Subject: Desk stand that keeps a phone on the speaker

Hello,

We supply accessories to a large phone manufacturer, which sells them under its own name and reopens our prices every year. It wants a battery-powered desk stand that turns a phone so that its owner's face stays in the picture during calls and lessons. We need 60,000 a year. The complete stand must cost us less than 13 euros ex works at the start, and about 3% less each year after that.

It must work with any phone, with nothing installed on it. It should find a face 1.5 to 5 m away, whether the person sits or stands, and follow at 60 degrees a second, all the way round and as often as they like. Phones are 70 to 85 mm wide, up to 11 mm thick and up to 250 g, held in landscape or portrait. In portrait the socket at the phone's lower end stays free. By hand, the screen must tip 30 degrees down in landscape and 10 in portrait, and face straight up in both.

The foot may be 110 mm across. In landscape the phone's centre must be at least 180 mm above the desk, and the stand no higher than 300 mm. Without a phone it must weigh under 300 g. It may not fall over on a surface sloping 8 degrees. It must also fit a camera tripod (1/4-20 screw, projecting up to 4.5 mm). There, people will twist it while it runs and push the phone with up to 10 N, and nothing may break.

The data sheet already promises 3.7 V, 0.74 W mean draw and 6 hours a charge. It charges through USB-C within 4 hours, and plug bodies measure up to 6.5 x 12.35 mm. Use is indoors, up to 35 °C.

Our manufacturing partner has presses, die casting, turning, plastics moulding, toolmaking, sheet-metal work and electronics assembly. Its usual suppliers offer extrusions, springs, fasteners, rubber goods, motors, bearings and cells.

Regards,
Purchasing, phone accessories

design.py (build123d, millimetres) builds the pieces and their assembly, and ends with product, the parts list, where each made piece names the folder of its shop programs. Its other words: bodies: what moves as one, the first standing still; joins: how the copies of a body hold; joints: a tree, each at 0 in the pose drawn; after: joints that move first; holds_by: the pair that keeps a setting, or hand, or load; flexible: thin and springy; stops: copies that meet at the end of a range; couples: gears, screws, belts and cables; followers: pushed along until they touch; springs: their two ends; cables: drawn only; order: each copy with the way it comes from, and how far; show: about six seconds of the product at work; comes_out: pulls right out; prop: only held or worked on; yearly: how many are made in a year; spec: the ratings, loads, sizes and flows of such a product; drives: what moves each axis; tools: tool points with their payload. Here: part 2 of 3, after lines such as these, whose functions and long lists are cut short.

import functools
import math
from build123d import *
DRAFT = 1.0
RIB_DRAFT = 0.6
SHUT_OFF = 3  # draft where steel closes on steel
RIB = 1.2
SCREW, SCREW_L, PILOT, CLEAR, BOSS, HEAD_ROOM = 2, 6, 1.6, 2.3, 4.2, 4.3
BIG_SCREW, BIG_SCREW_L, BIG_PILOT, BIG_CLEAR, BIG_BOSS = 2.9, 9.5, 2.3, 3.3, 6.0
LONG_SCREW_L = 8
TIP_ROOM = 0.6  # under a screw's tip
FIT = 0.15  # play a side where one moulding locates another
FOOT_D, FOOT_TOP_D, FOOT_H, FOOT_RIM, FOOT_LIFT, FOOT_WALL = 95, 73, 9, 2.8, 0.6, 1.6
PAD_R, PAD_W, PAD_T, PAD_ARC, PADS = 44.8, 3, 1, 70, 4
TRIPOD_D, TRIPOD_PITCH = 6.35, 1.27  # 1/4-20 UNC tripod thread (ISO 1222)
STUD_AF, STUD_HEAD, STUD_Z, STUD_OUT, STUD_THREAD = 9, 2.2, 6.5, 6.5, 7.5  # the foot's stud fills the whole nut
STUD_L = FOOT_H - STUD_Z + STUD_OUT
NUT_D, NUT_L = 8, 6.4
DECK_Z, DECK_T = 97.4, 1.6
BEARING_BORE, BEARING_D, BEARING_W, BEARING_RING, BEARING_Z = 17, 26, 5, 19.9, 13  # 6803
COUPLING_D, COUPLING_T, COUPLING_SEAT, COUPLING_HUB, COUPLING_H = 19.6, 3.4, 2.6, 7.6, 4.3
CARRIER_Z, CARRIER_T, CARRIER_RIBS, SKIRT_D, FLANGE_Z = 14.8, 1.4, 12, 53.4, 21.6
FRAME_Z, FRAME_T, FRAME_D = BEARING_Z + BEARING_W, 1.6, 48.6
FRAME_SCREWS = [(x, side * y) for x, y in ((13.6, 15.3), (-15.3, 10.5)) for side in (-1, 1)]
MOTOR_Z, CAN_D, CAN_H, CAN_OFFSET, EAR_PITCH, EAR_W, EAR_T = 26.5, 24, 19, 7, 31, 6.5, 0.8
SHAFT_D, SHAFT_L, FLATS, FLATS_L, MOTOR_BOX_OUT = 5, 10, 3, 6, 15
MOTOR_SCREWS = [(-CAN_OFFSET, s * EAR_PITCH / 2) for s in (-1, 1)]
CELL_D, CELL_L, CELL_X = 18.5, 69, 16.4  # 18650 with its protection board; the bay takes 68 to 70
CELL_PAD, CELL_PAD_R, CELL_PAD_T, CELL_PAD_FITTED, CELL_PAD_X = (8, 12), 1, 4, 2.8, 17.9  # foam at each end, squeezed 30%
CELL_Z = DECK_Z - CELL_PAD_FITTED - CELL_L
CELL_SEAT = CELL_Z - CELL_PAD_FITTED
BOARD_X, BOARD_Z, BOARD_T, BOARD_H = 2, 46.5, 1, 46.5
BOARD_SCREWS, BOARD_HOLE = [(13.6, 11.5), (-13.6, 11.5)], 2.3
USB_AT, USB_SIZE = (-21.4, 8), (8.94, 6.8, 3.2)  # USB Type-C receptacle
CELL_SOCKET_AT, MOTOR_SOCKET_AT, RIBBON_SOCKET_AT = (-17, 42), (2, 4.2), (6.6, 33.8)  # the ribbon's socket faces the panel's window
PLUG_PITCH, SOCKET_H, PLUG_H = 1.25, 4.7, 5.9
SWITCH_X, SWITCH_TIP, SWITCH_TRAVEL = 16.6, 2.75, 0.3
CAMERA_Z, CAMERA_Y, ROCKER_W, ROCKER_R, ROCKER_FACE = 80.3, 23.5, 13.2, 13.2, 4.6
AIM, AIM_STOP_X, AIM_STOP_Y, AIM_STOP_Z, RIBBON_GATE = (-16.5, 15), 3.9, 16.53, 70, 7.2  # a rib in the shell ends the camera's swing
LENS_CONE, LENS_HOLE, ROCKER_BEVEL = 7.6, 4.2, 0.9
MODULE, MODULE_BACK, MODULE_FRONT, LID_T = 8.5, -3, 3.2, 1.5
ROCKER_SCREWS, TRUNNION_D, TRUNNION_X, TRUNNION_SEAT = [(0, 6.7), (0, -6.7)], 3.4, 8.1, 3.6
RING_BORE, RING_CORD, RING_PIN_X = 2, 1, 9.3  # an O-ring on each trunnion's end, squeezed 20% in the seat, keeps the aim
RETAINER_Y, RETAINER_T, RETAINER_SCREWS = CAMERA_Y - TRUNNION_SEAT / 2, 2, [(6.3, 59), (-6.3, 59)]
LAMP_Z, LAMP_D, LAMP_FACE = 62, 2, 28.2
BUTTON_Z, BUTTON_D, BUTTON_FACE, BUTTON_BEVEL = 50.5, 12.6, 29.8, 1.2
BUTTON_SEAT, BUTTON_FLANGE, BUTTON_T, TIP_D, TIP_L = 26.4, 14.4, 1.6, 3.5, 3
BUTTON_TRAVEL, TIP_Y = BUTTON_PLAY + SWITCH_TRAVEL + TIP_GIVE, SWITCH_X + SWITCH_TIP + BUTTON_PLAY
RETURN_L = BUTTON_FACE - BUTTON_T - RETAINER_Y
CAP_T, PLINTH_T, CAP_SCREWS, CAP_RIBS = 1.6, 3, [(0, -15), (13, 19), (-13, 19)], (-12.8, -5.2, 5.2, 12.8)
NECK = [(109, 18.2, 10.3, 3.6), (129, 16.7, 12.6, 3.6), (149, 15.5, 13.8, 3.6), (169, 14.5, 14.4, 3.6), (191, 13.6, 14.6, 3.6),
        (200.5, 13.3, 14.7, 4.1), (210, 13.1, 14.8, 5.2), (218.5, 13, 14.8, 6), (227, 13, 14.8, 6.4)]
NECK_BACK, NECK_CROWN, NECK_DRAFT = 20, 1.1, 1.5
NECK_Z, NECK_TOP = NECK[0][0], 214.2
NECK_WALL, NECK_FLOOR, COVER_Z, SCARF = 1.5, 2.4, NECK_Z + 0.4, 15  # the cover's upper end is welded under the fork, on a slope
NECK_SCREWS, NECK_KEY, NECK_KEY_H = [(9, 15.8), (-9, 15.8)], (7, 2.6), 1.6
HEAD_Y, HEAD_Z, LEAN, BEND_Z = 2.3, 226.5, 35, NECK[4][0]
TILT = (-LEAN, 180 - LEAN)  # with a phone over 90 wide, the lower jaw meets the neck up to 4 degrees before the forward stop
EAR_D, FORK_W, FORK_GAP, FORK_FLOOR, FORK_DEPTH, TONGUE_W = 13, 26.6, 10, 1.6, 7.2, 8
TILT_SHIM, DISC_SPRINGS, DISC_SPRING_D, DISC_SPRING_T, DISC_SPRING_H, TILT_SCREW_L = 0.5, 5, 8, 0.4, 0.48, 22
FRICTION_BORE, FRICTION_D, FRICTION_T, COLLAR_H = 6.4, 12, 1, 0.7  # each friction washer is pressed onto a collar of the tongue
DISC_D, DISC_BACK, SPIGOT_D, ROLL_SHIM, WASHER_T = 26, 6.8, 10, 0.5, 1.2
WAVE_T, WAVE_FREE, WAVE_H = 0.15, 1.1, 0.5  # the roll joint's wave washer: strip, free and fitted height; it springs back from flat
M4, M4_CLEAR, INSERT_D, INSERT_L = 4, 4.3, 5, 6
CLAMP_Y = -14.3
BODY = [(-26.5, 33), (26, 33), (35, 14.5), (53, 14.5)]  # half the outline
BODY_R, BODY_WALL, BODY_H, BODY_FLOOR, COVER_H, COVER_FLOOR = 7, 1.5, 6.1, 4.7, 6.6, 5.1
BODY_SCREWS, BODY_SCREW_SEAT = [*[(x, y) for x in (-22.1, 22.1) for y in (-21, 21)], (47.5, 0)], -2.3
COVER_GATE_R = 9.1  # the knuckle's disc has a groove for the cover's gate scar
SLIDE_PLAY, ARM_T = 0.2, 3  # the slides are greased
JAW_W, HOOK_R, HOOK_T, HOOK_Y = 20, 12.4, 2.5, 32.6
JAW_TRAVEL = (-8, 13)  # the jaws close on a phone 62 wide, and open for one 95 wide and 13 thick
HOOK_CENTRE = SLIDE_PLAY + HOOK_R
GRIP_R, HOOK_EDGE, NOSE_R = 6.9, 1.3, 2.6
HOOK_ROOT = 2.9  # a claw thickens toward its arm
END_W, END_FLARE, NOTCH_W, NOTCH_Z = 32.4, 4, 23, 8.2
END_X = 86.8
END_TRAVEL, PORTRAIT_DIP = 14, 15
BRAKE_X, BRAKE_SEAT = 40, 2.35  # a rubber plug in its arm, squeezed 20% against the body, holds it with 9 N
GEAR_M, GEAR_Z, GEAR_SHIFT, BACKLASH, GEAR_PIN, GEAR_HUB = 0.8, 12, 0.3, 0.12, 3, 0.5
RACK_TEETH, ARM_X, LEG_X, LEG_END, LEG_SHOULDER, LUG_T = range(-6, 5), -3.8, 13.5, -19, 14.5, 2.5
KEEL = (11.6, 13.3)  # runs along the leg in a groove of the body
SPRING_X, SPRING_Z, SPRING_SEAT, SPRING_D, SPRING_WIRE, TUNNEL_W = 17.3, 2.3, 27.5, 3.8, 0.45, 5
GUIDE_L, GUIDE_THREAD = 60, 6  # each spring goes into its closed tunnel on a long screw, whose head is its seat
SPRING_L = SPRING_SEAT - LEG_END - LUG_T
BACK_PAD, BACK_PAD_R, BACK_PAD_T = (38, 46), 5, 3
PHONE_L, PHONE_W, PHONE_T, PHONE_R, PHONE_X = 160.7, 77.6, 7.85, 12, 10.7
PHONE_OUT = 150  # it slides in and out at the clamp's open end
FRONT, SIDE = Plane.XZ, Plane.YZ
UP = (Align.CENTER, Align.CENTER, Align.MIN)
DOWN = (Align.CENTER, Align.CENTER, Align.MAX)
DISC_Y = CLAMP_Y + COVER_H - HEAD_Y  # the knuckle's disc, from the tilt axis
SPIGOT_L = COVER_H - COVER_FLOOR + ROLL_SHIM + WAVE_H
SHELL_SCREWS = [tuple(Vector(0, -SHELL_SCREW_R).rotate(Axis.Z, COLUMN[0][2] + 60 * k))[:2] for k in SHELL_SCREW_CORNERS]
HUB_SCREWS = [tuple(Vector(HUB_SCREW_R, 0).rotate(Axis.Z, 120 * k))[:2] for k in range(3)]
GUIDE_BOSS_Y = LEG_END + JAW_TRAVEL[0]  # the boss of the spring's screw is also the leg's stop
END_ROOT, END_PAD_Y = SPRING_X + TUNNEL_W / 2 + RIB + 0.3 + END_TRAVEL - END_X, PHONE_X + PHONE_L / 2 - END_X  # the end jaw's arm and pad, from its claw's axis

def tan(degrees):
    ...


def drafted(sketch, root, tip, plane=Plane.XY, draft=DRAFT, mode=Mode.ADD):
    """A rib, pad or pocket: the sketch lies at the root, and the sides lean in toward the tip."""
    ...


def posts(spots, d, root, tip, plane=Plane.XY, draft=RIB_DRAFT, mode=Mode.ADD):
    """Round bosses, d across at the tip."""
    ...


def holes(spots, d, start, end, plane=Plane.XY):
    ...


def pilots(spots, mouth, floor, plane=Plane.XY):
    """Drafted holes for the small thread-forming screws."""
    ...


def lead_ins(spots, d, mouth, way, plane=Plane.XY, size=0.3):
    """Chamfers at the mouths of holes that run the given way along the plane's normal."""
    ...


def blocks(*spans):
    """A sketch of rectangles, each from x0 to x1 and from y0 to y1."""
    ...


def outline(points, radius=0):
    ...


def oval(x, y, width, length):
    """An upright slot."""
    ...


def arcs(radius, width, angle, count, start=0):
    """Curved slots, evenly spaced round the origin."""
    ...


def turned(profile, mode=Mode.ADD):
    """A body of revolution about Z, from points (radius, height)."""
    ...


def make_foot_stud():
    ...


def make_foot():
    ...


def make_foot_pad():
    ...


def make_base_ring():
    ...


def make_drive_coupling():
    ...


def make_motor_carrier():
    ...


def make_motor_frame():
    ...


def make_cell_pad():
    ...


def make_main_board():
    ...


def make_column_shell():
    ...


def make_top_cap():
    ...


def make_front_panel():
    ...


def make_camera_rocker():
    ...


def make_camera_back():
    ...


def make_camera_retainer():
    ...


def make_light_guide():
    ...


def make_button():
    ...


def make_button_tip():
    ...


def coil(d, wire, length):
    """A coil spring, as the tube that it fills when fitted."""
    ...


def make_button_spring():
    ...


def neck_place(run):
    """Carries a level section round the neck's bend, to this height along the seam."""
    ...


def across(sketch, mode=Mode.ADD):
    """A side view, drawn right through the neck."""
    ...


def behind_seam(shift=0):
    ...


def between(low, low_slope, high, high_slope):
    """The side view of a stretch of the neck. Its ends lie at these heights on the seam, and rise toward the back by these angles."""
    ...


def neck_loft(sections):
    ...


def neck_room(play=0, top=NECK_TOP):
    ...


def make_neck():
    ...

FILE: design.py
def cover_body(inset, wall):
    """The crowned back of the neck, so much smaller at the sides and at the back; it reaches a little past the seam."""
    sections = []
    for run, half, _, crown in NECK:
        top, front = NECK_BACK + crown - wall, NECK_BACK - 2 - wall
        edge = top - 2.7 + wall / 2
        narrow, wide = (half - inset - (y - NECK_BACK) * tan(NECK_DRAFT) for y in (edge, front))
        with BuildSketch(mode=Mode.PRIVATE) as section:
            with BuildLine():
                ThreePointArc((-narrow, edge), (0, top), (narrow, edge))
                Polyline((narrow, edge), (wide, front), (-wide, front), (-narrow, edge))
            make_face()
        sections.append(neck_place(run) * section.sketch)
    return neck_loft(sections)


def make_neck_cover():  # welded on, it closes the neck to a box
    with BuildPart() as tongue:
        add(neck_room(FIT, NECK_TOP - 2))
        across(behind_seam(-1.2) - behind_seam(0.1), Mode.INTERSECT)
    with BuildPart() as room:
        add(cover_body(NECK_WALL + FIT + 1.15, 1.4))
        across(between(NECK_Z + NECK_FLOOR + FIT + 1.1, DRAFT, HEAD_Z, 0), Mode.INTERSECT)
    with BuildPart() as cover:
        add(cover_body(0, 0))
        across(between(COVER_Z, DRAFT, NECK_TOP, SCARF) & behind_seam(), Mode.INTERSECT)
        add(tongue.part)
        add(room.part, mode=Mode.SUBTRACT)
    return cover.part


def make_knuckle():  # origin on the tilt axis
    r, rim, spigot, end = EAR_D / 2, DISC_D / 2, SPIGOT_D / 2, DISC_Y - SPIGOT_L
    groove = [(COVER_GATE_R - 2, DISC_Y + 0.2), (COVER_GATE_R - 1, DISC_Y + 0.6), (COVER_GATE_R + 1, DISC_Y + 0.6)]
    with BuildPart() as knuckle:
        revolve(outline([(0, end), (spigot - 0.3, end), (spigot, end + 0.3), (spigot, DISC_Y + 0.2), *groove, (rim - 2.5, DISC_Y), (rim, DISC_Y), (rim, 0), (0, 0)]), Axis.Y)
        drafted(outline([(0, -DISC_BACK), (20, -DISC_BACK - 20 * tan(DRAFT)), (0, 20), (-20, -DISC_BACK - 20 * tan(DRAFT))]), -20, 20, draft=0, mode=Mode.SUBTRACT)  # the disc's back
        with BuildSketch(mode=Mode.PRIVATE) as tongue:
            with BuildLine():
                ThreePointArc((0, -r), (r, 0), (0, r))
                Polyline((0, r), (-DISC_BACK - 1, r), (-DISC_BACK - 1, -r), (0, -r))
            make_face()
        for side in (-1, 1):
            drafted(tongue.sketch, 0, side * TONGUE_W / 2, SIDE)
            drafted(arcs(4.3, 1.4, 100, 2, 90), side * TONGUE_W / 2, side * 1.1, SIDE, DRAFT, Mode.SUBTRACT)
            posts([(0, 0)], FRICTION_BORE + 0.1, side * TONGUE_W / 2, side * (TONGUE_W / 2 + COLLAR_H - 0.2), SIDE, 0)
            posts([(0, 0)], FRICTION_BORE - 0.3, side * (TONGUE_W / 2 + COLLAR_H - 0.2), side * (TONGUE_W / 2 + COLLAR_H), SIDE, 45)
        holes([(0, 0)], INSERT_D, -end, -end - INSERT_L, FRONT)
        holes([(0, 0)], M4 + 0.2, -end, -end - INSERT_L - 1.6, FRONT)
        for side in (-1, 1):
            posts([(0, 0)], M4 + 0.2, side * TONGUE_W, 0, SIDE, mode=Mode.SUBTRACT)
    return knuckle.part


# ================================================================ clamp
def body_outline(inset=0):
    with BuildSketch(mode=Mode.PRIVATE) as shape:
        add(outline([*BODY, *[(x, -y) for x, y in BODY[::-1]]], BODY_R))
        if inset:
            offset(amount=-inset)
    return shape.sketch


def both_ways(*spans):
    """Rectangles for the upper jaw, and the same turned half round for the lower one."""
    return blocks(*spans, *[tuple(-v for v in span) for span in spans])


def guide_pilot(d=PILOT):
    """The hole for the upper jaw's spring screw."""
    with BuildPart() as pilot:
        posts([(SPRING_X, SPRING_Z)], d, BODY[0][1] + 1, -GUIDE_BOSS_Y, FRONT, 0)
    return pilot.part


def make_clamp_body():
    end, nose, rail = BODY[0][1], BODY[-1][0], SLIDE_PLAY + ARM_T + SLIDE_PLAY
    guide, neck, notch = LEG_X + SLIDE_PLAY, JAW_W / 2 + SLIDE_PLAY, HOOK_Y + JAW_TRAVEL[0] - SLIDE_PLAY
    groove, near, far = KEEL[0] - SLIDE_PLAY, SPRING_X - TUNNEL_W / 2, SPRING_X + TUNNEL_W / 2
    with BuildPart() as body:
        drafted(body_outline(), 0, BODY_H, draft=SHUT_OFF)
        fillet(body.faces().sort_by(Axis.Z)[-1].edges(), 1.2)
        drafted(body_outline(BODY_WALL), 0, BODY_FLOOR, draft=RIB_DRAFT, mode=Mode.SUBTRACT)
        drafted(both_ways((-neck, guide, end - 3, end + 1)), 0, rail, draft=RIB_DRAFT, mode=Mode.SUBTRACT)
        drafted(both_ways((groove, guide, end - 3, end + 1), (near, far, end - 3, end + 1)), 0, BODY_FLOOR, draft=RIB_DRAFT, mode=Mode.SUBTRACT)  # for the keels and the springs
        drafted(both_ways((neck, groove, -end + 1, end - 1), (-neck, neck, notch - RIB, notch), (ARM_X + 1, ARM_X + 1 + RIB, LEG_SHOULDER + JAW_TRAVEL[0], notch)), BODY_FLOOR, rail, draft=0)  # the jaws slide on these
        drafted(both_ways((guide, near, LEG_END + LUG_T + JAW_TRAVEL[1], end - 1), (far, far + RIB, -end + 1, end - 1), (near, far, -end + 1, GUIDE_BOSS_Y)), BODY_FLOOR, 0.1, draft=RIB_DRAFT)  # the springs' tunnels
        posts([(0, 0)], 6, BODY_FLOOR, rail)
        posts([(0, 0)], GEAR_PIN - 0.06, rail, -0.2)
        posts(BODY_SCREWS, BOSS, BODY_FLOOR, -0.8)
        drafted(blocks(*[(far + 0.5, nose - 2.2, side * neck, side * (neck + 1.3)) for side in (-1, 1)]), BODY_FLOOR, 0.1, draft=RIB_DRAFT)  # flank the end jaw
        pilots(BODY_SCREWS, -0.8, BODY_SCREW_SEAT + SCREW_L + TIP_ROOM)
        drafted(blocks((nose - 3, nose + 1, -neck - 0.1, neck + 0.1)), 0, BODY_FLOOR, draft=RIB_DRAFT, mode=Mode.SUBTRACT)
        drafted(both_ways((-neck, neck, notch, end + 1)), 0, BODY_H, draft=-RIB_DRAFT, mode=Mode.SUBTRACT)  # the claws close into these notches
        add([guide_pilot(), guide_pilot().rotate(Axis.Z, 180)], mode=Mode.SUBTRACT)
    return body.part


def make_clamp_cover():
    end = BODY[0][1]
    with BuildPart() as cover:
        drafted(body_outline(), 0, -COVER_H, draft=SHUT_OFF)
        fillet(cover.faces().sort_by(Axis.Z)[0].edges(), 1.5)
        drafted(body_outline(BODY_WALL), 0, -COVER_FLOOR, draft=SHUT_OFF, mode=Mode.SUBTRACT)
        drafted(both_ways((8.4, 9.6, -end + 1, end - 1), (SPRING_X - RIB / 2, SPRING_X + RIB / 2, -end + 1, end - 1)), -COVER_FLOOR, 0, draft=RIB_DRAFT)  # keep jaws and springs in
        drafted(blocks(*[(BODY[0][0] + 1, BODY[-1][0] - 1.2, side * 8.4, side * 9.6) for side in (-1, 1)]), -COVER_FLOOR, 0, draft=RIB_DRAFT)  # carry the end jaw, and frame the roll joint
        posts(BODY_SCREWS, HEAD_ROOM + 2.6, -COVER_FLOOR, 0)
        posts(BODY_SCREWS, HEAD_ROOM, -COVER_H, BODY_SCREW_SEAT, mode=Mode.SUBTRACT)
        holes(BODY_SCREWS, BOSS + 2 * FIT, 0, -0.8)
        holes(BODY_SCREWS, CLEAR, 0, BODY_SCREW_SEAT)
        holes([(0, 0)], SPIGOT_D + 0.2, -COVER_H, -COVER_FLOOR)
        lead_ins([(0, 0)], SPIGOT_D + 0.2, -COVER_H, 1)
    return cover.part


def make_back_pad():
    with BuildPart() as pad:
        with BuildSketch():
            RectangleRounded(*BACK_PAD, BACK_PAD_R)
        extrude(amount=BACK_PAD_T)
    return pad.part


def claw_plan(width, flare, inset=0):
    """A claw seen from its outer end: it widens toward its tip."""
    low, high = -2, 2 * HOOK_CENTRE + 2
    return outline([(side * (width / 2 - inset + z * tan(flare)), z) for side, z in ((-1, low), (1, low), (1, high), (-1, high))])


@functools.cache
def hook(width, flare=0):
    """A jaw's half-round claw, about an axis along X; it opens toward -Y."""
    inner, tip, shift = HOOK_R - HOOK_T, HOOK_CENTRE + HOOK_R, (HOOK_ROOT - HOOK_T) / 2
    half = width / 2 + tip * tan(flare)
    with BuildPart() as claw:
        posts([(0, HOOK_CENTRE)], 2 * HOOK_R, -half - 1, half + 1, SIDE, 0)
        drafted(claw_plan(width, flare), HOOK_R + 1, -HOOK_R - 1, FRONT, 0, Mode.INTERSECT)
        fillet(claw.edges().filter_by(GeomType.LINE, reverse=True), HOOK_EDGE)
        for side in (-1, 1):
            posts([(0, HOOK_CENTRE + shift)], 2 * (inner - shift), side * (half + 1), 0, SIDE, mode=Mode.SUBTRACT)
        split(bisect_by=Plane.XZ, keep=Keep.BOTTOM)
        with BuildSketch(mode=Mode.PRIVATE) as nose:  # rounds the tip's corners
            add(blocks((-half - 1, half + 1, -1, 3)))
            with Locations((0, 10)):
                RectangleRounded(2 * half + 0.2, 20, NOSE_R, mode=Mode.SUBTRACT)
        drafted(nose.sketch, HOOK_CENTRE + inner / 2, tip + 1, draft=0, mode=Mode.SUBTRACT)
        drafted(outline([(-0.1, tip - 1.2), (1.6, tip + 0.1), (-0.1, tip + 0.1)]), -half - 1, half + 1, SIDE, 0, Mode.SUBTRACT)
    return claw.part


def spring_lug():  # the spring's seat on a jaw's leg
    with BuildPart() as lug:
        drafted(Pos(0, -HOOK_Y) * blocks((LEG_X - 0.3, SPRING_X + TUNNEL_W / 2 - SLIDE_PLAY, LEG_END, LEG_END + LUG_T)), SLIDE_PLAY, BODY_FLOOR - SLIDE_PLAY, draft=SHUT_OFF)
    return lug.part


def rod_slot():
    return oval(SPRING_X, SPRING_Z - 2, SCREW + 0.4, SCREW + 4.4)


def make_jaw():  # origin under the claw's axis, in the seam's plane
    pitch, datum, flank = math.pi * GEAR_M, GEAR_M * (GEAR_Z / 2 + GEAR_SHIFT), tan(20)
    tip, root, half = datum - GEAR_M, datum + 1.25 * GEAR_M, pitch / 4 - BACKLASH / 2
    heel, neck = RACK_TEETH[0] * pitch, JAW_W / 2 + 2 * SLIDE_PLAY
    head = 0.3 - heel - 2 * JAW_TRAVEL[0]  # the other jaw's rack closes up to here, and its leg passes beside the claw
    rack = [(x, (k + 0.5) * pitch + way * (half + (x - datum) * flank)) for k in reversed(RACK_TEETH) for x, way in ((root, 1), (tip, 1), (tip, -1), (root, -1))]
    plan = [(-JAW_W / 2, HOOK_Y), (-JAW_W / 2, head), (ARM_X, head), (ARM_X, LEG_SHOULDER), (root, LEG_SHOULDER), *rack, (root, heel), (neck, heel), (neck, LEG_END), (LEG_X, LEG_END), (LEG_X, HOOK_Y)]
    with BuildPart() as jaw:
        add(hook(JAW_W))
        drafted(Pos(0, -HOOK_Y) * outline(plan), SLIDE_PLAY, SLIDE_PLAY + ARM_T, draft=0)
        drafted(blocks((*KEEL, LEG_END - HOOK_Y, 0)), SLIDE_PLAY + ARM_T, BODY_FLOOR - SLIDE_PLAY, draft=SHUT_OFF)
        add(spring_lug())
        drafted(rod_slot(), HOOK_Y - LEG_END + 1, HOOK_Y - LEG_END - LUG_T - 1, FRONT, 0, Mode.SUBTRACT)
    return jaw.part


def grip_profile():
    """The hollow of a jaw's pad, seen from the side: round, and running out toward the tip."""
    with BuildSketch(mode=Mode.PRIVATE) as hollow:
        with BuildLine():
            front = Vector(GRIP_R, 0).rotate(Axis.Z, 40)
            ThreePointArc((0, -GRIP_R), (GRIP_R, 0), front)
            Polyline(front, (1.6, 9), (1.6, 11), (-2, 11), (-2, -GRIP_R), (0, -GRIP_R))
        make_face()
    return Pos(0, HOOK_CENTRE) * hollow.sketch


def lining(width, start, flare=0):
    """Soft filling of a claw from Y = start on, with drafted sides."""
    with BuildPart() as fill:
        posts([(0, HOOK_CENTRE)], 2 * HOOK_R - 3.4, -width, width, SIDE, 0)
        drafted(claw_plan(width, flare, 0.1), -start, -HOOK_R, FRONT, DRAFT, Mode.INTERSECT)
        add(hook(width, flare), mode=Mode.SUBTRACT)
    return fill.part


def make_jaw_pad():
    with BuildPart() as pad:
        add(lining(JAW_W, 0))
        drafted(grip_profile(), -JAW_W, JAW_W, SIDE, 0, Mode.SUBTRACT)
    return pad.part


def port_notch():
    """Leaves the phone's socket free, between two prongs."""
    with BuildPart() as notch:
        with BuildSketch(mode=Mode.PRIVATE) as shape:
            add(outline([(-NOTCH_W / 2, NOTCH_Z), (NOTCH_W / 2, NOTCH_Z), (NOTCH_W / 2 + 2, 40), (-NOTCH_W / 2 - 2, 40)]))
            fillet(shape.vertices().group_by(Axis.Y)[0], 7)
        drafted(shape.sketch, -HOOK_R - 1, 1, FRONT, 2)
        centre = NOTCH_W / 2 + 0.3 + NOSE_R
        with BuildSketch(mode=Mode.PRIVATE) as noses:  # rounds the prongs' inner corners
            add(blocks((-centre, centre, -1, NOSE_R)))
            with Locations((-centre, NOSE_R), (centre, NOSE_R)):
                Circle(NOSE_R, mode=Mode.SUBTRACT)
        drafted(noses.sketch, HOOK_CENTRE + HOOK_R / 2, 40, draft=0)
    return notch.part


def make_end_jaw():  # origin under the claw's axis, in the seam's plane
    root, half, top = END_ROOT, JAW_W / 2, SLIDE_PLAY + ARM_T
    with BuildPart() as jaw:
        add(hook(END_W, END_FLARE))
        add(port_notch(), mode=Mode.SUBTRACT)
        with BuildSketch(mode=Mode.PRIVATE) as arm:
            add(outline([(-END_W / 2, 0), (-END_W / 2, -5), (-half, -16), (-half, root), (half, root), (half, -16), (END_W / 2, -5), (END_W / 2, 0)]))
            fillet(arm.vertices().filter_by_position(Axis.Y, -21, -4), 12)
        drafted(arm.sketch, SLIDE_PLAY, top, draft=0)
        drafted(blocks(*[(side * (half - 3.4), side * (half - 0.4), root + 0.5, -4) for side in (-1, 1)]), top, BODY_FLOOR, draft=5)
        drafted(oval(0, -22, 12, 36), top, top - 1.4, draft=0, mode=Mode.SUBTRACT)
        drafted(oval(0, BODY_SCREWS[-1][0] + END_TRAVEL / 2 - END_X, BOSS + 2 * FIT, BOSS + 0.1 + END_TRAVEL), 0, top, draft=0, mode=Mode.SUBTRACT)  # a screw's boss in this slot is both stops
        holes([(0, BRAKE_X - END_X)], TIP_D + 0.7, top, BRAKE_SEAT)
    return jaw.part


def make_end_pad():
    with BuildPart() as pad:
        add(lining(END_W, END_PAD_Y, END_FLARE))
        add(port_notch(), mode=Mode.SUBTRACT)
    return pad.part


def make_pinion():
    pitch_r = GEAR_M * GEAR_Z / 2
    base, tip, root = pitch_r * math.cos(math.radians(20)), pitch_r + GEAR_M * (1 + GEAR_SHIFT), pitch_r - GEAR_M * (1.25 - GEAR_SHIFT)
    involute = lambda r: math.degrees(math.tan(math.acos(base / r)) - math.acos(base / r))
    half = math.degrees(GEAR_M * (math.pi / 4 + GEAR_SHIFT * tan(20)) / pitch_r) + involute(pitch_r)
    flank = [Vector(r, 0).rotate(Axis.Z, half - involute(r)) for r in (base + (tip - base) * k / 5 for k in range(6))]
    other, foot = [Vector(p.X, -p.Y) for p in flank], Vector(root - 0.2, 0).rotate(Axis.Z, half)
    with BuildPart() as pinion:
        with BuildSketch(mode=Mode.PRIVATE) as tooth:
            with BuildLine():
                Spline(*flank)
                Line(flank[-1], other[-1])
                Spline(*other)
                Polyline(other[0], (foot.X, -foot.Y), foot, flank[0])
            make_face()
        with BuildSketch():
            Circle(root)
            with PolarLocations(0, GEAR_Z):
                add(tooth.sketch)
        extrude(amount=ARM_T)
        Cylinder(2.8, GEAR_HUB, align=DOWN)
        holes([(0, 0)], GEAR_PIN + 0.2, -1, ARM_T)
        lead_ins([(0, 0)], GEAR_PIN + 0.2, ARM_T, -1)
    return pinion.part


def make_jaw_spring():
    return coil(SPRING_D, SPRING_WIRE, SPRING_L)


# ================================================================ bought parts
def cross_recess(d, top):
    drafted(blocks((-0.55 * d, 0.55 * d, -0.12 * d, 0.12 * d), (-0.12 * d, 0.12 * d, -0.55 * d, 0.55 * d)), top, top - 0.5 * d, draft=0, mode=Mode.SUBTRACT)


def make_tapping_screw(d=SCREW, length=SCREW_L):
    with BuildPart() as screw:
        turned([(0, -length), (0.1 * d, -length), (d / 2, 0.8 * d - length), (d / 2, 0), (0.95 * d, 0), (0.95 * d, 0.48 * d), (0.63 * d, 0.83 * d), (0, 0.83 * d)])
        cross_recess(d, 0.83 * d)
    return screw.part


def make_button_head_screw(length):
    with BuildPart() as screw:
        turned([(0, -length), (1.55, -length), (M4 / 2, 0.48 - length), (M4 / 2, 0), (3.8, 0), (3.8, 0.35), (3.45, 0.9), (2.6, 1.7), (1.55, 2.2), (0, 2.2)])
        with BuildSketch(Plane.XY.offset(2.2)):
            RegularPolygon(1.25, 6, major_radius=False)
        extrude(amount=-1.3, mode=Mode.SUBTRACT)
    return screw.part


def make_locknut():
    with BuildPart() as nut:
        with BuildSketch():
            RegularPolygon(3.5, 6, major_radius=False)
        extrude(amount=3.2)
        turned([(0, 3.2), (3.3, 3.2), (3.3, 4.4), (2.8, 5), (0, 5)])
        holes([(0, 0)], M4, 0, 5)
    return nut.part


def make_ring(bore, d, start, end):
    """A washer, threaded insert or bearing ring; without knurl or balls"""
    with BuildPart() as ring:
        turned([(bore / 2, start), (d / 2, start), (d / 2, end), (bore / 2, end)])
    return ring.part


def make_wave_washer():
    rise = (WAVE_H - WAVE_T) / 2
    edge = lambda r: Edge.make_spline([(r * math.cos(a), r * math.sin(a), rise + rise * math.cos(3 * a)) for a in (math.radians(10 * k) for k in range(36))], periodic=True)
    with BuildPart() as washer:
        extrude(Face.make_surface_from_curves(edge(SPIGOT_D / 2 + 0.1), edge(8)), amount=WAVE_T, dir=(0, 0, 1))
    return washer.part


def make_disc_spring():
    rise = DISC_SPRING_H - DISC_SPRING_T
    with BuildPart() as disc:
        turned([(DISC_SPRING_D / 2, 0), (DISC_SPRING_D / 2, DISC_SPRING_T), (2.1, DISC_SPRING_H), (2.1, rise)])
    return disc.part


def make_o_ring():
    with BuildPart() as ring:
        Torus((RING_BORE + RING_CORD) / 2, RING_CORD / 2)
    return ring.part


def make_stepper_motor():
    with BuildPart() as motor:
        with Locations((0, -CAN_OFFSET)):
            Cylinder(CAN_D / 2, CAN_H, align=DOWN)
        fillet(motor.edges().group_by(Axis.Z)[0], 0.8)
        with BuildSketch():
            with Locations((0, -CAN_OFFSET)):
                SlotOverall(EAR_PITCH + EAR_W, EAR_W)
        extrude(amount=-EAR_T)
        Cylinder(4.5, 1.5, align=UP)
        holes([(side * EAR_PITCH / 2, -CAN_OFFSET) for side in (-1, 1)], 3.3, -EAR_T, 0)
        holes([(0, 0)], SHAFT_D + 0.1, -6, 2)
    return motor.part


def make_stepper_cover():
    with BuildPart() as cover:
        drafted(blocks((-6.5, 6.5, -CAN_OFFSET - MOTOR_BOX_OUT, -CAN_OFFSET)), 1 - CAN_H, -1.5, draft=0)
        fillet(cover.edges().filter_by(Axis.Z), 1)
        holes([(0, -CAN_OFFSET)], CAN_D, -CAN_H, 0)
    return cover.part


def make_stepper_shaft():
    with BuildPart() as shaft:
        posts([(0, 0)], SHAFT_D, -5.5, SHAFT_L, draft=0)
        chamfer(shaft.edges().sort_by(Axis.Z)[-1], 0.3)
        drafted(both_ways((-SHAFT_D, SHAFT_D, FLATS / 2, SHAFT_D)), SHAFT_L - FLATS_L, SHAFT_L, draft=0, mode=Mode.SUBTRACT)
    return shaft.part


def make_cell():
    with BuildPart() as cell:
        Cylinder(CELL_D / 2, CELL_L, align=UP)
        fillet(cell.edges().filter_by(GeomType.CIRCLE), 0.6)
    return cell.part


def make_camera_module():
    with BuildPart() as module:
        with Locations((0, 0, MODULE_BACK)):
            Box(MODULE, MODULE, 3.2, align=UP)
        posts([(0, 0)], 7, MODULE_BACK, MODULE_FRONT - 0.1, draft=0)
        posts([(0, 0)], LENS_HOLE - 0.4, 0, MODULE_FRONT + 0.3, draft=0)  # the lens
        fillet(module.edges().sort_by(Axis.Z)[-1], 0.35)
    return module.part


def make_usb_socket():
    width, length, high = USB_SIZE
    with BuildPart() as socket:  # mouth toward -Y, 8.34 x 2.56 as in USB Type-C
        for w, h, back, mode in ((width, high, -length / 2, Mode.ADD), (8.34, 2.56, 0.6 - length / 2, Mode.SUBTRACT)):
            drafted(oval(high / 2, 0, h, w).rotate(Axis.Z, 90), back, length / 2, FRONT, 0, mode)
        drafted(blocks((-3.35, 3.35, high / 2 - 0.35, high / 2 + 0.35)), 0.5 - length / 2, length / 2 - 1.4, FRONT, 0)
        drafted(both_ways((width / 2 - 1.6, width / 2, -2, 2)), 0, 0.3, draft=0)
    return socket.part


def plug_outline(ways, play=0):
    half = PLUG_PITCH * (ways - 1) / 2 + 1 + play
    return blocks((-half, half, -2 - play, 0.3 + play), (-0.5 - play, 0.5 + play, 0, 0.7 + play))  # with its key


def make_wire_socket(ways):
    half = PLUG_PITCH * (ways - 1) / 2 + 1.7
    with BuildPart() as socket:
        drafted(blocks((-half, half, -2.6, 1.1)), 0, SOCKET_H, draft=0)
        drafted(plug_outline(ways, -0.015), 1.6, SOCKET_H, draft=0, mode=Mode.SUBTRACT)
    return socket.part


def make_wire_plug(ways):
    with BuildPart() as plug:
        drafted(plug_outline(ways), 1.6, PLUG_H, draft=0)
    return plug.part


def make_ribbon_socket():
    with BuildPart() as socket:  # mouth toward -Y
        drafted(blocks((-8.2, 8.2, -2.7, 0.8), (-8.85, 8.85, -3.7, -2.7)), 0, 2, draft=0)  # with its slider pushed home
        drafted(blocks((-6.3, 6.3, -3.7, -0.3)), 0.6, 1.2, draft=0, mode=Mode.SUBTRACT)
    return socket.part


def make_switch_body():
    with BuildPart() as body:  # pushed from +Y
        drafted(blocks((-2.35, 2.35, -1.75, 1.75)), 0, 1.65, draft=0)
        drafted(blocks((-1.35, 1.35, 0.75 - SWITCH_TRAVEL, 1.75)), 0.3, 1.4, draft=0, mode=Mode.SUBTRACT)
    return body.part


def make_switch_plunger():
    with BuildPart() as plunger:
        drafted(blocks((-1.3, 1.3, 0.75, SWITCH_TIP)), 0.35, 1.35, draft=0)
    return plunger.part


def phone_screen_outline():
    with BuildSketch(mode=Mode.PRIVATE) as screen:
        RectangleRounded(PHONE_L - 2, PHONE_W - 2, PHONE_R - 1)
        add(oval(9 - PHONE_L / 2 - 1.5, 0, 6, 20), mode=Mode.SUBTRACT)
    return screen.sketch


def make_phone():
    with BuildPart() as phone:
        with BuildSketch():
            RectangleRounded(PHONE_L, PHONE_W, PHONE_R)
        extrude(amount=PHONE_T / 2, both=True)
        fillet(phone.edges().group_by(Axis.Z)[0] + phone.edges().group_by(Axis.Z)[-1], 0.8)
        drafted(phone_screen_outline(), PHONE_T / 2, PHONE_T / 2 - 0.8, draft=0, mode=Mode.SUBTRACT)
        drafted(oval(0, 0, 2.6, 8.4).rotate(Axis.Z, 90), PHONE_L / 2, PHONE_L / 2 - 6, SIDE, 0, Mode.SUBTRACT)
        holes([(side * (12 + 2.6 * k), 0) for side in (-1, 1) for k in range(5)], 1.5, PHONE_L / 2, PHONE_L / 2 - 2, SIDE)
    return phone.part


def make_phone_screen():
    with BuildPart() as screen:
        drafted(phone_screen_outline(), PHONE_T / 2, PHONE_T / 2 - 0.8, draft=0)
    return screen.part


# ================================================================ assembly
def facing(x, y, z, way, across=None):
    """A place whose Z points the given way."""
    return Plane((x, y, z), x_dir=across, z_dir=way).location


AT_MOTOR = facing(0, 0, MOTOR_Z, (0, 0, -1), (0, 1, 0))
AT_BOARD = facing(BOARD_X, 0, BOARD_Z, (-1, 0, 0), (0, -1, 0))
AT_CAMERA = facing(0, -CAMERA_Y, CAMERA_Z, (0, -1, 0), (1, 0, 0))
AT_CLAMP = facing(0, CLAMP_Y, HEAD_Z, (0, -1, 0), (1, 0, 0))
AT_TILT_SEAT = facing(FORK_GAP / 2 + FORK_FLOOR, HEAD_Y, HEAD_Z, (1, 0, 0))
AT_SPIGOT = AT_CLAMP * Pos(0, 0, SPIGOT_L - COVER_H)
AT_SWITCH = AT_BOARD * Pos(SWITCH_X, BUTTON_Z - BOARD_Z, BOARD_T) * Rot(0, 0, -90)
AT_CELL_SOCKET = AT_BOARD * Pos(*CELL_SOCKET_AT, BOARD_T) * Rot(0, 0, 180)
AT_MOTOR_SOCKET = AT_BOARD * Pos(*MOTOR_SOCKET_AT, BOARD_T)
AT_RIBBON_SOCKET = AT_BOARD * Pos(*RIBBON_SOCKET_AT, BOARD_T) * Rot(0, 0, 90)
AT_JAWS = [AT_CLAMP * Rot(0, 0, turn) for turn in (0, 180)]
AT_END_JAW = AT_CLAMP * Pos(END_X, 0) * Rot(0, 0, -90)
AT_PHONE = AT_CLAMP * Pos(PHONE_X, 0, HOOK_CENTRE)
FLIP, ALONG_Y = Rot(180, 0, 0), Rot(-90, 0, 0)

if __name__ == "__main__":
    screw, long_screw, big_screw = make_tapping_screw(), make_tapping_screw(SCREW, LONG_SCREW_L), make_tapping_screw(BIG_SCREW, BIG_SCREW_L)
    foot_pad, jaw, jaw_pad, spring, guide = make_foot_pad(), make_jaw(), make_jaw_pad(), make_jaw_spring(), make_tapping_screw(SCREW, GUIDE_L)
    friction_washer, disc_spring, o_ring, cell_pad = make_ring(FRICTION_BORE, FRICTION_D, 0, FRICTION_T), make_disc_spring(), make_o_ring(), make_cell_pad()
    assembly = Compound(children=[
        Location() * make_foot(),  # Foot-1
        Pos(0, 0, STUD_Z) * make_foot_stud(),  # Foot stud-1
        *[Rot(0, 0, 360 * k / PADS) * foot_pad for k in range(PADS)],  # Foot pad
        Location() * make_base_ring(),  # Base ring-1
        Pos(0, 0, FOOT_H + 0.1) * FLIP * make_ring(TRIPOD_D, NUT_D, -NUT_L, 0),  # Tripod nut-1
        Pos(0, 0, BEARING_Z) * make_ring(BEARING_BORE, BEARING_RING, 0, BEARING_W),  # Pan bearing inner ring-1
        Pos(0, 0, BEARING_Z) * make_ring(BEARING_RING + 0.4, BEARING_D, 0, BEARING_W),  # Pan bearing outer ring-1
        Pos(0, 0, FRAME_Z) * make_drive_coupling(),  # Drive coupling-1
        *[Pos(x, y, FRAME_Z + COUPLING_SEAT) * long_screw for x, y in HUB_SCREWS],  # Coupling screw
        Location() * make_motor_carrier(),  # Motor carrier-1
        Location() * make_motor_frame(),  # Motor frame-1
        *[Pos(x, y, FRAME_Z + FRAME_T) * screw for x, y in FRAME_SCREWS],  # Frame screw
        AT_MOTOR * make_stepper_motor(),  # Pan motor-1
        AT_MOTOR * make_stepper_cover(),  # Pan motor cover-1
        AT_MOTOR * make_stepper_shaft(),  # Pan motor shaft-1
        *[Pos(x, y, MOTOR_Z + EAR_T) * big_screw for x, y in MOTOR_SCREWS],  # Motor screw
        Pos(CELL_PAD_X, 0, CELL_SEAT) * cell_pad,  # Cell pad-1
        Pos(CELL_X, 0, DECK_Z) * FLIP * cell_pad,  # Cell pad-2
        Pos(CELL_X, 0, CELL_Z) * make_cell(),  # Cell-1
        AT_BOARD * make_main_board(),  # Main board-1
        *[AT_BOARD * Pos(x, y, BOARD_T) * screw for x, y in BOARD_SCREWS],  # Board screw
        AT_BOARD * Pos(*USB_AT, BOARD_T) * Rot(0, 0, -90) * make_usb_socket(),  # USB-C socket-1
        AT_CELL_SOCKET * make_wire_socket(3),  # Cell socket-1
        AT_CELL_SOCKET * make_wire_plug(3),  # Cell plug-1
        AT_MOTOR_SOCKET * make_wire_socket(4),  # Motor socket-1
        AT_MOTOR_SOCKET * make_wire_plug(4),  # Motor plug-1
        AT_RIBBON_SOCKET * make_ribbon_socket(),  # Ribbon socket-1
        AT_SWITCH * make_switch_body(),  # Power switch-1
        AT_SWITCH * make_switch_plunger(),  # Power switch plunger-1
        Location() * make_column_shell(),  # Column shell-1
        *[Pos(x, y, FLANGE_Z - CARRIER_T) * FLIP * screw for x, y in SHELL_SCREWS],  # Carrier screw
        Location() * make_front_panel(),  # Front panel-1
        AT_CAMERA * make_camera_rocker(),  # Camera rocker-1
        AT_CAMERA * make_camera_module(),  # Camera module-1
        AT_CAMERA * Pos(0, 0, MODULE_BACK) * make_camera_back(),  # Camera back-1
        *[AT_CAMERA * Pos(x, y, MODULE_BACK - LID_T) * FLIP * screw for x, y in ROCKER_SCREWS],  # Camera screw
        *[facing(side * (TRUNNION_X + RING_PIN_X) / 2, -CAMERA_Y, CAMERA_Z, (side, 0, 0)) * o_ring for side in (-1, 1)],  # Friction ring
        Location() * make_camera_retainer(),  # Camera retainer-1
        *[facing(x, RETAINER_T - RETAINER_Y, z, (0, 1, 0)) * screw for x, z in RETAINER_SCREWS],  # Retainer screw
        facing(0, -LAMP_FACE, LAMP_Z, (0, -1, 0)) * make_light_guide(),  # Light guide-1
        facing(0, -BUTTON_SEAT, BUTTON_Z, (0, -1, 0)) * make_button(),  # Button-1
        facing(0, -TIP_Y, BUTTON_Z, (0, -1, 0)) * make_button_tip(),  # Button tip-1
        facing(0, -RETAINER_Y, BUTTON_Z, (0, -1, 0)) * make_button_spring(),  # Button spring-1
        Location() * make_top_cap(),  # Top cap-1
        *[Pos(x, y, DECK_Z) * FLIP * screw for x, y in CAP_SCREWS],  # Cap screw
        Location() * make_neck(),  # Neck-1
        *[Pos(x, y, NECK_Z - PLINTH_T) * FLIP * big_screw for x, y in NECK_SCREWS],  # Neck screw
        Location() * make_neck_cover(),  # Neck cover-1
        Pos(0, HEAD_Y, HEAD_Z) * make_knuckle(),  # Knuckle-1

        *[facing(side * TONGUE_W / 2, HEAD_Y, HEAD_Z, (side, 0, 0)) * friction_washer for side in (-1, 1)],  # Friction washer
        AT_TILT_SEAT * make_ring(M4, DISC_SPRING_D, 0, TILT_SHIM),  # Tilt shim-1
        *[AT_TILT_SEAT * Pos(0, 0, TILT_SHIM + DISC_SPRING_H * (k + k % 2)) * Rot(180 * (k % 2), 0, 0) * disc_spring for k in range(DISC_SPRINGS)],  # Tilt disc spring
        AT_TILT_SEAT * Pos(0, 0, TILT_SHIM + DISC_SPRING_H * DISC_SPRINGS) * make_button_head_screw(TILT_SCREW_L),  # Tilt screw-1
        facing(-FORK_GAP / 2 - FORK_FLOOR, HEAD_Y, HEAD_Z, (-1, 0, 0), (0, 1, 0)) * make_locknut(),  # Tilt locknut-1
        AT_SPIGOT * make_ring(M4, INSERT_D, -INSERT_L, 0),  # Roll insert-1
        AT_CLAMP * Pos(0, 0, -COVER_FLOOR) * make_ring(SPIGOT_D + 0.1, 16, 0, ROLL_SHIM),  # Roll shim-1
        AT_SPIGOT * Pos(0, 0, -WAVE_H) * make_wave_washer(),  # Roll wave washer-1
        AT_SPIGOT * make_ring(M4_CLEAR, 16, 0, WASHER_T),  # Roll washer-1
        AT_SPIGOT * Pos(0, 0, WASHER_T) * make_button_head_screw(8),  # Roll screw-1
        AT_CLAMP * make_clamp_cover(),  # Clamp cover-1
        AT_CLAMP * make_clamp_body(),  # Clamp body-1
        *[AT_CLAMP * Pos(x, y, BODY_SCREW_SEAT) * FLIP * screw for x, y in BODY_SCREWS],  # Clamp screw
        AT_CLAMP * Pos(0, 0, BODY_H) * make_back_pad(),  # Back pad-1
        AT_CLAMP * Pos(0, 0, SLIDE_PLAY) * make_pinion(),  # Pinion-1
        *[place * Pos(0, HOOK_Y) * jaw for place in AT_JAWS],  # Jaw
        *[place * Pos(0, HOOK_Y) * jaw_pad for place in AT_JAWS],  # Jaw pad
        *[place * Pos(SPRING_X, LEG_END + LUG_T, SPRING_Z) * ALONG_Y * spring for place in AT_JAWS],  # Jaw spring
        *[place * Pos(SPRING_X, SPRING_SEAT, SPRING_Z) * ALONG_Y * guide for place in AT_JAWS],  # Spring guide screw
        AT_END_JAW * make_end_jaw(),  # End jaw-1
        AT_END_JAW * make_end_pad(),  # End pad-1
        AT_CLAMP * Pos(BRAKE_X, 0, BRAKE_SEAT) * make_button_tip(),  # End jaw brake-1
        AT_PHONE * make_phone(),  # Phone-1
        AT_PHONE * make_phone_screen(),  # Phone screen-1
    ])


def point(place, x, y, z):
    return [round(v, 2) for v in (place * Pos(x, y, z)).position]


def copies(name, count):
    return [f"{name}-{k + 1}" for k in range(count)]


def made(name, material="PC-ABS", finish="#26282d plastic", **more):
    return {name: {"folder": name.lower().replace(" ", "_"), "material": material, "finish": finish, **more}}


def motor_lead(k):
    """From the motor's wire cover, up past the can, into the plug."""
    x, y, z = point(AT_MOTOR_SOCKET, PLUG_PITCH * (k - 1.5), -0.85, PLUG_H)
    start, low = -CAN_OFFSET - MOTOR_BOX_OUT, MOTOR_Z + CAN_H - 4
    return [["column", [start, y, low], [-1, 0, 0]], ["column", [start - 3.6, y, low + 4], [0, 0, 1]], ["column", [start + 0.5, y, z], [1, 0, 0]], ["column", [x, y, z], [1, 0, 0]]]


def cell_lead(k):
    """From the cell's protection board, over the main board's edge, into the plug."""
    x, y, z = point(AT_CELL_SOCKET, PLUG_PITCH * (k - 1), -0.85, PLUG_H)
    high, outlet = BOARD_Z + BOARD_H + 2, Pos(CELL_X, 0, CELL_Z + CELL_L - 1.5) * Rot(0, 0, 125 - 8 * (y + CELL_SOCKET_AT[0]))
    return [["column", point(outlet, CELL_D / 2, 0, 0), [-0.6, 0.8, 0]], ["column", point(outlet, CELL_D / 2 + 6, 0, 1.5), [-0.8, 0.6, 0.15]], ["column", [BOARD_X - 2, y - 0.5, high], [-1, 0.15, 0]],
            ["column", [x - 1, y, high], [-1, 0, 0]], ["column", [x - 4, y, (high + z) / 2], [0, 0, -1]], ["column", [x, y, z], [1, 0, 0]]]


def ribbon():
    """From the camera into the socket, with its width upright all the way. Its creased loop lets the panel stand 25 mm before the window."""
    loop = [(-4.5, -14, [-0.6, 0.8, 0]), (-9.5, -10.5, [-0.7, 0.7, 0]), (-10.5, -6.5, BEHIND), (-7.5, -4, RIGHT), (-4.5, -6.5, [0.3, -1, 0]), (-3.3, -10.7, [0.2, -1, 0]), (-1.6, -12.3, RIGHT)]
    return [*[["camera", point(AT_CAMERA, -2.5, 0, z), BEHIND] for z in (MODULE_BACK, MODULE_BACK - LID_T - 0.5)], *[["column", [x, y, CAMERA_Z], way] for x, y, way in loop],
            *[["column", point(AT_RIBBON_SOCKET, 0, y, 0.9), BEHIND] for y in (-4, -0.3)]]


MOTOR = "geared stepper motor 24BYJ48, 5 V 0.1 A, bipolar, 100 ohm a winding, 1:64 with slip clutch, can 24 mm, shaft 5 mm, 0.034 N m"
SWITCH = "side-push tactile switch EVQPUJ, 4.7 x 3.5, surface mount, 1.6 N"
SMALL_SCREWS = {"Frame screw": FRAME_SCREWS, "Board screw": BOARD_SCREWS, "Carrier screw": SHELL_SCREWS, "Camera screw": ROCKER_SCREWS, "Retainer screw": RETAINER_SCREWS, "Cap screw": CAP_SCREWS, "Clamp screw": BODY_SCREWS}
screws = {name: copies(name, len(spots)) for name, spots in {**SMALL_SCREWS, "Coupling screw": HUB_SCREWS, "Motor screw": MOTOR_SCREWS, "Neck screw": NECK_SCREWS}.items()}
BOARD_PARTS = ["USB-C socket-1", "Cell socket-1", "Motor socket-1", "Ribbon socket-1", "Power switch-1"]
ABOVE, BELOW, AHEAD, BEHIND, LEFT, RIGHT = [0, 0, 1], [0, 0, -1], [0, -1, 0], [0, 1, 0], [-1, 0, 0], [1, 0, 0]
ORANGE = "#f2661c plastic"


def put(names, way, travel):
    return {"put": [names] if isinstance(names, str) else names, "from": way, "travel": travel}


product = {
    "name": "Face-tracking phone gimbal stand",
    "yearly": 60000,
    "pieces": {
        **made("Foot"), **made("Foot pad", "rubber EPDM", "black rubber"), **made("Base ring"), **made("Drive coupling", "acetal (POM)", "white plastic"),
        **made("Foot stud", "cold-heading steel C10C", "zinc steel", threads=[{"male": True, "d": TRIPOD_D, "pitch": TRIPOD_PITCH, "from": [0, 0, STUD_L - STUD_THREAD], "to": [0, 0, STUD_L]}]),
        **made("Motor carrier"), **made("Motor frame"), **made("Cell pad", "foam", "black foam"), **made("Main board", "FR4", "green plastic"),
        **made("Column shell"), **made("Front panel"), **made("Camera rocker"), **made("Camera back"), **made("Camera retainer"),
        **made("Light guide", "PC", "#5cf03a plastic"),  # it is clear, and has this colour only when lit
        **made("Button"), **made("Button tip", "rubber EPDM", "black rubber"), **made("Button spring", "spring steel", "bright steel"),
        **made("Top cap"), **made("Neck"), **made("Neck cover"), **made("Knuckle"), **made("Clamp cover"), **made("Clamp body"), **made("Back pad", "foam", "black foam"),
        **made("Pinion", "acetal (POM)", "white plastic"), **made("Jaw"), **made("Jaw pad", "TPE", ORANGE), **made("Jaw spring", "spring steel", "bright steel"), **made("End jaw"), **made("End pad", "TPE", ORANGE),
        **made("End jaw brake", "rubber EPDM", "black rubber", folder="button_tip"),
        **{name: {"bought": f"TAPPING {SCREW}x{SCREW_L}"} for name in SMALL_SCREWS},
        "Coupling screw": {"bought": f"TAPPING {SCREW}x{LONG_SCREW_L}"},
        **{name: {"bought": f"TAPPING {BIG_SCREW}x{BIG_SCREW_L}"} for name in ("Motor screw", "Neck screw")},
        "Tripod nut": {"bought": "heat-set brass insert 1/4-20 UNC, 6.4 long, knurled, for an 8 mm hole", "material": "brass", "finish": "brass", "grams": 1.3,
                       "threads": [{"male": False, "d": TRIPOD_D, "pitch": TRIPOD_PITCH, "from": [0, 0, 0], "to": [0, 0, -NUT_L]}]},
        "Pan bearing inner ring": {"bought": "BEARING 6803", "grams": 2.8},
        "Pan bearing outer ring": {"bought": "BEARING 6803", "grams": 5},
        "Pan motor": {"bought": MOTOR, "material": "zinc steel", "finish": "zinc steel", "grams": 25},
        "Pan motor cover": {"bought": MOTOR, "material": "abs", "finish": "white plastic", "grams": 1},
        "Pan motor shaft": {"bought": MOTOR, "material": "brass", "finish": "brass", "grams": 2},
        "Cell": {"bought": "lithium-ion cell 18650, 3.7 V 1.2 Ah, with protection board, NTC thermistor and three leads, 18.5 x 69", "material": "steel", "finish": "blue plastic", "grams": 28},
        "Camera module": {"bought": "camera module OV2640, 2 MP, 8.5 x 8.5, with lens and 24-way ribbon, 45 long", "material": "pc", "finish": "black glass", "grams": 0.8},
        "USB-C socket": {"bought": "USB-C receptacle USB4125, 6 pins, 5 V 3 A", "material": "stainless steel", "finish": "bright steel", "grams": 0.7},
        "Cell socket": {"bought": "wire-to-board socket PicoBlade 1.25 mm, 3 ways, 1 A", "material": "pa6", "finish": "white plastic", "grams": 0.15},
        "Cell plug": {"bought": "keyed crimp plug PicoBlade 1.25 mm, 3 ways, 1 A", "material": "pa6", "finish": "white plastic", "grams": 0.1},
        "Motor socket": {"bought": "wire-to-board socket PicoBlade 1.25 mm, 4 ways, 1 A", "material": "pa6", "finish": "white plastic", "grams": 0.2},
        "Motor plug": {"bought": "keyed crimp plug PicoBlade 1.25 mm, 4 ways, 1 A", "material": "pa6", "finish": "white plastic", "grams": 0.1},
        "Ribbon socket": {"bought": "FPC socket AFC07, 24 ways, 0.5 mm, with slide lock", "material": "pa6", "finish": "white plastic", "grams": 0.3},
        "Power switch": {"bought": SWITCH, "material": "pa6", "finish": "bright steel", "grams": 0.08},
        "Power switch plunger": {"bought": SWITCH, "material": "pom", "finish": "black plastic", "grams": 0.01},
        "Friction washer": {"bought": "plastic washer M6, 6.4 x 12 x 1, thin, nylon", "material": "pa66", "finish": "black plastic", "grams": 0.09},
        "Friction ring": {"bought": f"ORING {RING_BORE}x{RING_CORD}"},
        "Tilt shim": {"bought": "shim ring 4 x 8 x 0.5, steel, DIN 988", "material": "mild steel", "finish": "bright steel", "grams": 0.15},
        "Tilt disc spring": {"bought": "disc spring DIN 2093 A, 8 x 4.2 x 0.4, 210 N", "material": "spring steel 51CrV4", "finish": "blackened steel", "grams": 0.11, "flexible": True},
        "Tilt screw": {"bought": f"ISO7380 M4x{TILT_SCREW_L}"},
        "Tilt locknut": {"bought": "ISO10511 M4"},
        "Roll insert": {"bought": "INSERT M4x6"},
        "Roll shim": {"bought": f"shim ring 10 x 16 x {ROLL_SHIM}, steel, DIN 988", "material": "mild steel", "finish": "bright steel", "grams": 0.47},
        "Roll wave washer": {"bought": f"wave spring washer 10 x 16 x {WAVE_T}, for 10 mm shaft, preset, {WAVE_FREE} free, 30 N at {WAVE_H} high", "material": "spring steel", "finish": "bright steel", "grams": 0.14, "flexible": True},
        "Roll washer": {"bought": "large or penny washer M4, 16 x 1.2, zinc steel", "material": "mild steel", "finish": "zinc steel", "grams": 1.76},
        "Roll screw": {"bought": "ISO7380 M4x8 with nylon locking patch"},
        "Spring guide screw": {"bought": f"long pan-head screw for plastics {SCREW} x {GUIDE_L}, plain shank, thread {GUIDE_THREAD} long", "material": "steel", "finish": "zinc steel", "grams": 1.55,
                               "threads": [{"male": True, "d": SCREW, "pitch": -0.9, "from": [0, 0, GUIDE_THREAD - GUIDE_L], "to": [0, 0, -GUIDE_L]}]},
        "Phone": {"bought": "smartphone 6.7 inch", "material": "stainless steel", "finish": "#54446a paint", "grams": 215, "prop": True},
        "Phone screen": {"bought": "smartphone 6.7 inch", "material": "glass", "finish": "#6f9cc6 paint", "grams": 25, "prop": True},
    },
    "bodies": {
        "base": ["Foot-1", "Foot stud-1", *copies("Foot pad", PADS), "Base ring-1", "Tripod nut-1", "Pan bearing inner ring-1", "Drive coupling-1", *screws["Coupling screw"], "Pan motor shaft-1"],
        "column": ["Column shell-1", "Pan bearing outer ring-1", "Motor carrier-1", "Motor frame-1", "Pan motor-1", "Pan motor cover-1", *copies("Cell pad", 2), "Cell-1", "Main board-1", *BOARD_PARTS, "Cell plug-1", "Motor plug-1",
                   "Front panel-1", "Camera retainer-1", "Light guide-1", "Button spring-1", "Top cap-1", "Neck-1", "Neck cover-1", "Tilt shim-1", *copies("Tilt disc spring", DISC_SPRINGS), "Tilt screw-1", "Tilt locknut-1",
                   *[copy for name in ("Frame", "Motor", "Board", "Carrier", "Retainer", "Cap", "Neck") for copy in screws[name + " screw"]]],
        "camera": ["Camera rocker-1", "Camera module-1", "Camera back-1", *screws["Camera screw"], *copies("Friction ring", 2)],
        "button": ["Button-1", "Button tip-1"],
        "switch plunger": ["Power switch plunger-1"],
        "knuckle": ["Knuckle-1", *copies("Friction washer", 2), "Roll insert-1", "Roll wave washer-1", "Roll washer-1", "Roll screw-1"],
        "clamp": ["Clamp body-1", "Clamp cover-1", "Roll shim-1", *screws["Clamp screw"], "Back pad-1", *copies("Spring guide screw", 2), *copies("Jaw spring", 2)],
        "end jaw": ["End jaw-1", "End pad-1", "End jaw brake-1"],
        "phone": ["Phone-1", "Phone screen-1"],
        "upper jaw": ["Jaw-1", "Jaw pad-1"],
        "pinion": ["Pinion-1"],
        "lower jaw": ["Jaw-2", "Jaw pad-2"],
    },
    "joins": [
        ["Foot-1", "Foot stud-1", "overmould"], *[[pad, "Foot-1", "glue"] for pad in copies("Foot pad", PADS)],
        ["Tripod nut-1", "Base ring-1", "press"], ["Roll insert-1", "Knuckle-1", "press"],  # both are knurled and melted in, and drawn at their holes' size
        ["Pan bearing inner ring-1", "Base ring-1", "press"], ["Pan bearing outer ring-1", "Motor carrier-1", "press"],  # crush ribs centre them, and screws clamp them between two shoulders
        ["Pan motor shaft-1", "Drive coupling-1", "press"],  # the motor centres itself on the coupling before its screws are driven
        ["Cell plug-1", "Cell socket-1", "press"], ["Motor plug-1", "Motor socket-1", "press"],  # friction locks, which a hand undoes
        *[[washer, "Knuckle-1", "press"] for washer in copies("Friction washer", 2)],
        ["Neck cover-1", "Neck-1", "weld"],  # by ultrasound; the ridge that melts isn't drawn
        *[[part, "Main board-1", "solder"] for part in BOARD_PARTS], ["Front panel-1", "Column shell-1", "snap"],
        ["Cell pad-1", "Motor frame-1", "glue"], ["Cell pad-2", "Cell-1", "glue"], ["Button tip-1", "Button-1", "glue"], ["Back pad-1", "Clamp body-1", "glue"], ["End jaw brake-1", "End jaw-1", "glue"],
        ["Jaw pad-1", "Jaw-1", "overmould"], ["Jaw pad-2", "Jaw-2", "overmould"], ["End pad-1", "End jaw-1", "overmould"],
    ],
    "joints": [
        {"name": "pan", "type": "hinge", "on": "base", "moves": "column", "at": [0, 0, BEARING_Z + BEARING_W / 2], "axis": ABOVE},
        {"name": "tilt", "type": "hinge", "on": "column", "moves": "knuckle", "at": [0, HEAD_Y, HEAD_Z], "axis": LEFT, "range": list(TILT), "holds_by": ["Friction washer-1", "Neck-1"]},
        {"name": "roll", "type": "hinge", "on": "knuckle", "moves": "clamp", "at": [0, CLAMP_Y + COVER_H, HEAD_Z], "axis": BEHIND, "holds_by": ["Roll wave washer-1", "Roll shim-1"]},  # the washer also presses the cover onto the knuckle's disc, which gives most of the friction
        {"name": "jaws", "type": "slide", "on": "clamp", "moves": "upper jaw", "at": point(AT_CLAMP, 0, LEG_SHOULDER, SPRING_Z), "axis": ABOVE, "range": list(JAW_TRAVEL), "after": {"phone": PHONE_OUT}},
        {"name": "pinion", "type": "hinge", "on": "clamp", "moves": "pinion", "at": point(AT_CLAMP, 0, 0, SPRING_Z), "axis": AHEAD},
        {"name": "lower jaw", "type": "slide", "on": "clamp", "moves": "lower jaw", "at": point(AT_CLAMP, 0, -LEG_SHOULDER, SPRING_Z), "axis": BELOW, "range": list(JAW_TRAVEL)},
        {"name": "end jaw", "type": "slide", "on": "clamp", "moves": "end jaw", "at": point(AT_CLAMP, BRAKE_X, 0, SPRING_Z), "axis": RIGHT, "range": [-END_TRAVEL, 0], "holds_by": ["End jaw brake-1", "Clamp body-1"]},
        {"name": "phone", "type": "slide", "on": "end jaw", "moves": "phone", "at": point(AT_PHONE, -PHONE_X, 0, 0), "axis": LEFT, "range": [0, PHONE_OUT], "comes_out": True, "holds_by": ["Jaw pad-1", "Phone-1"]},
        {"name": "camera aim", "type": "hinge", "on": "column", "moves": "camera", "at": [0, -CAMERA_Y, CAMERA_Z], "axis": LEFT, "range": list(AIM), "holds_by": ["Friction ring-1", "Front panel-1"]},
        {"name": "button", "type": "slide", "on": "column", "moves": "button", "at": [0, -BUTTON_SEAT, BUTTON_Z], "axis": BEHIND, "range": [0, BUTTON_TRAVEL]},
        {"name": "switch", "type": "slide", "on": "column", "moves": "switch plunger", "at": point(AT_SWITCH, 0, SWITCH_TIP, 0.85), "axis": BEHIND, "range": [0, SWITCH_TRAVEL]},
    ],
    "stops": [
        *[{"joint": "tilt", "at": end, "between": ["Knuckle-1", "Neck-1"]} for end in TILT],
        *[{"joint": "jaws", "at": end, "between": ["Jaw-1", "Clamp body-1"]} for end in JAW_TRAVEL],
        *[{"joint": "end jaw", "at": end, "between": ["End jaw-1", "Clamp body-1"]} for end in (-END_TRAVEL, 0)],
        {"joint": "phone", "at": 0, "between": ["Phone-1", "End pad-1"]},
        *[{"joint": "camera aim", "at": end, "between": ["Camera back-1", "Column shell-1"]} for end in AIM],
        {"joint": "button", "at": 0, "between": ["Button-1", "Front panel-1"]}, {"joint": "button", "at": BUTTON_TRAVEL, "between": ["Button-1", "Camera retainer-1"]},
    ],
    "couples": [
        {"follows": "pinion", "drive": "jaws", "ratio": math.degrees(2 / (GEAR_M * GEAR_Z)), "between": ["Pinion-1", "Jaw-1"]},
        {"follows": "lower jaw", "drive": "pinion", "ratio": math.radians(GEAR_M * GEAR_Z / 2), "between": ["Jaw-2", "Pinion-1"]},
    ],
    "followers": [{"joint": "switch", "between": ["Power switch plunger-1", "Button tip-1"], "toward": -1}],  # the switch's own spring returns it
    "springs": [
        *[{"copy": f"Jaw spring-{k + 1}", "from": [body, point(place, SPRING_X, LEG_END + LUG_T, SPRING_Z)], "to": ["clamp", point(place, SPRING_X, SPRING_SEAT, SPRING_Z)]}
          for k, (body, place) in enumerate(zip(("upper jaw", "lower jaw"), AT_JAWS))],
        {"copy": "Button spring-1", "from": ["column", [0, -RETAINER_Y, BUTTON_Z]], "to": ["button", [0, -RETAINER_Y - RETURN_L, BUTTON_Z]]},
    ],
    "drives": [{"joint": "pan", "by": ["Pan motor-1", "Pan motor shaft-1"], "rated": 0.03, "peak": 0.034, "speed": 60, "brake": False}],
    "tools": [{"on": "Clamp body-1", "at": point(AT_CLAMP, 0, 0, BODY_H), "payload_kg": 0.25}],
    # Rails, all on the main board in the turning column, so that no cable crosses the pan joint:
    #   USB 5 V 0.8 A: USB-C socket -> resettable fuse 1.75 A -> switching charger, 0.5 A, which stops when the cell reaches 45 degrees C; it and the processor read the cell's thermistor
    #   cell 3.7 V, 0.2 A mean and 0.6 A peak: protection board -> three cell leads (plus, minus, thermistor) -> cell socket -> resettable fuse 1.1 A
    #   system rail: from USB through a diode, or else from the cell through a MOSFET; on USB the cell has no load, so that its charge ends
    #   3.3 V 0.15 A: step-down converter from the system rail -> processor with 8 MB of frame memory, flash memory, lamp
    #   2.8 V and 1.2 V, 0.04 A: two regulators -> ribbon socket -> ribbon -> camera, the only sensor
    #   5 V 0.1 A: step-up converter from the system rail -> DRV8847 bridges -> motor socket -> four motor leads -> pan motor
    # Logic and camera take 0.68 W from the cell's 4.44 Wh, and the motor 0.57 W while it steps; at rest its bridges sleep, and the gearbox holds the aim.
    # That gives 0.74 W and 6 h for a seated speaker, whom it follows a tenth of the time, and 3.5 h if it never rests.
    # The button works the power switch on the board: the processor then shuts off the step-up converter, bridges and camera, and sleeps. There is no brake, encoder or fan.
    "cables": [
        *[{"d": 0.9, "finish": f"{colour} plastic", "through": motor_lead(k)} for k, colour in enumerate(("black", "yellow", "brown", "red"))],
        *[{"d": 0.9, "finish": f"{colour} plastic", "through": cell_lead(k)} for k, colour in enumerate(("red", "black", "yellow"))],
        {"d": 0.3, "finish": "orange plastic", "through": ribbon()},  # flat, with 24 ways; d is its thickness
    ],
    "order": [
        put("Base ring-1", ABOVE, 20), put("Tripod nut-1", BELOW, 10),
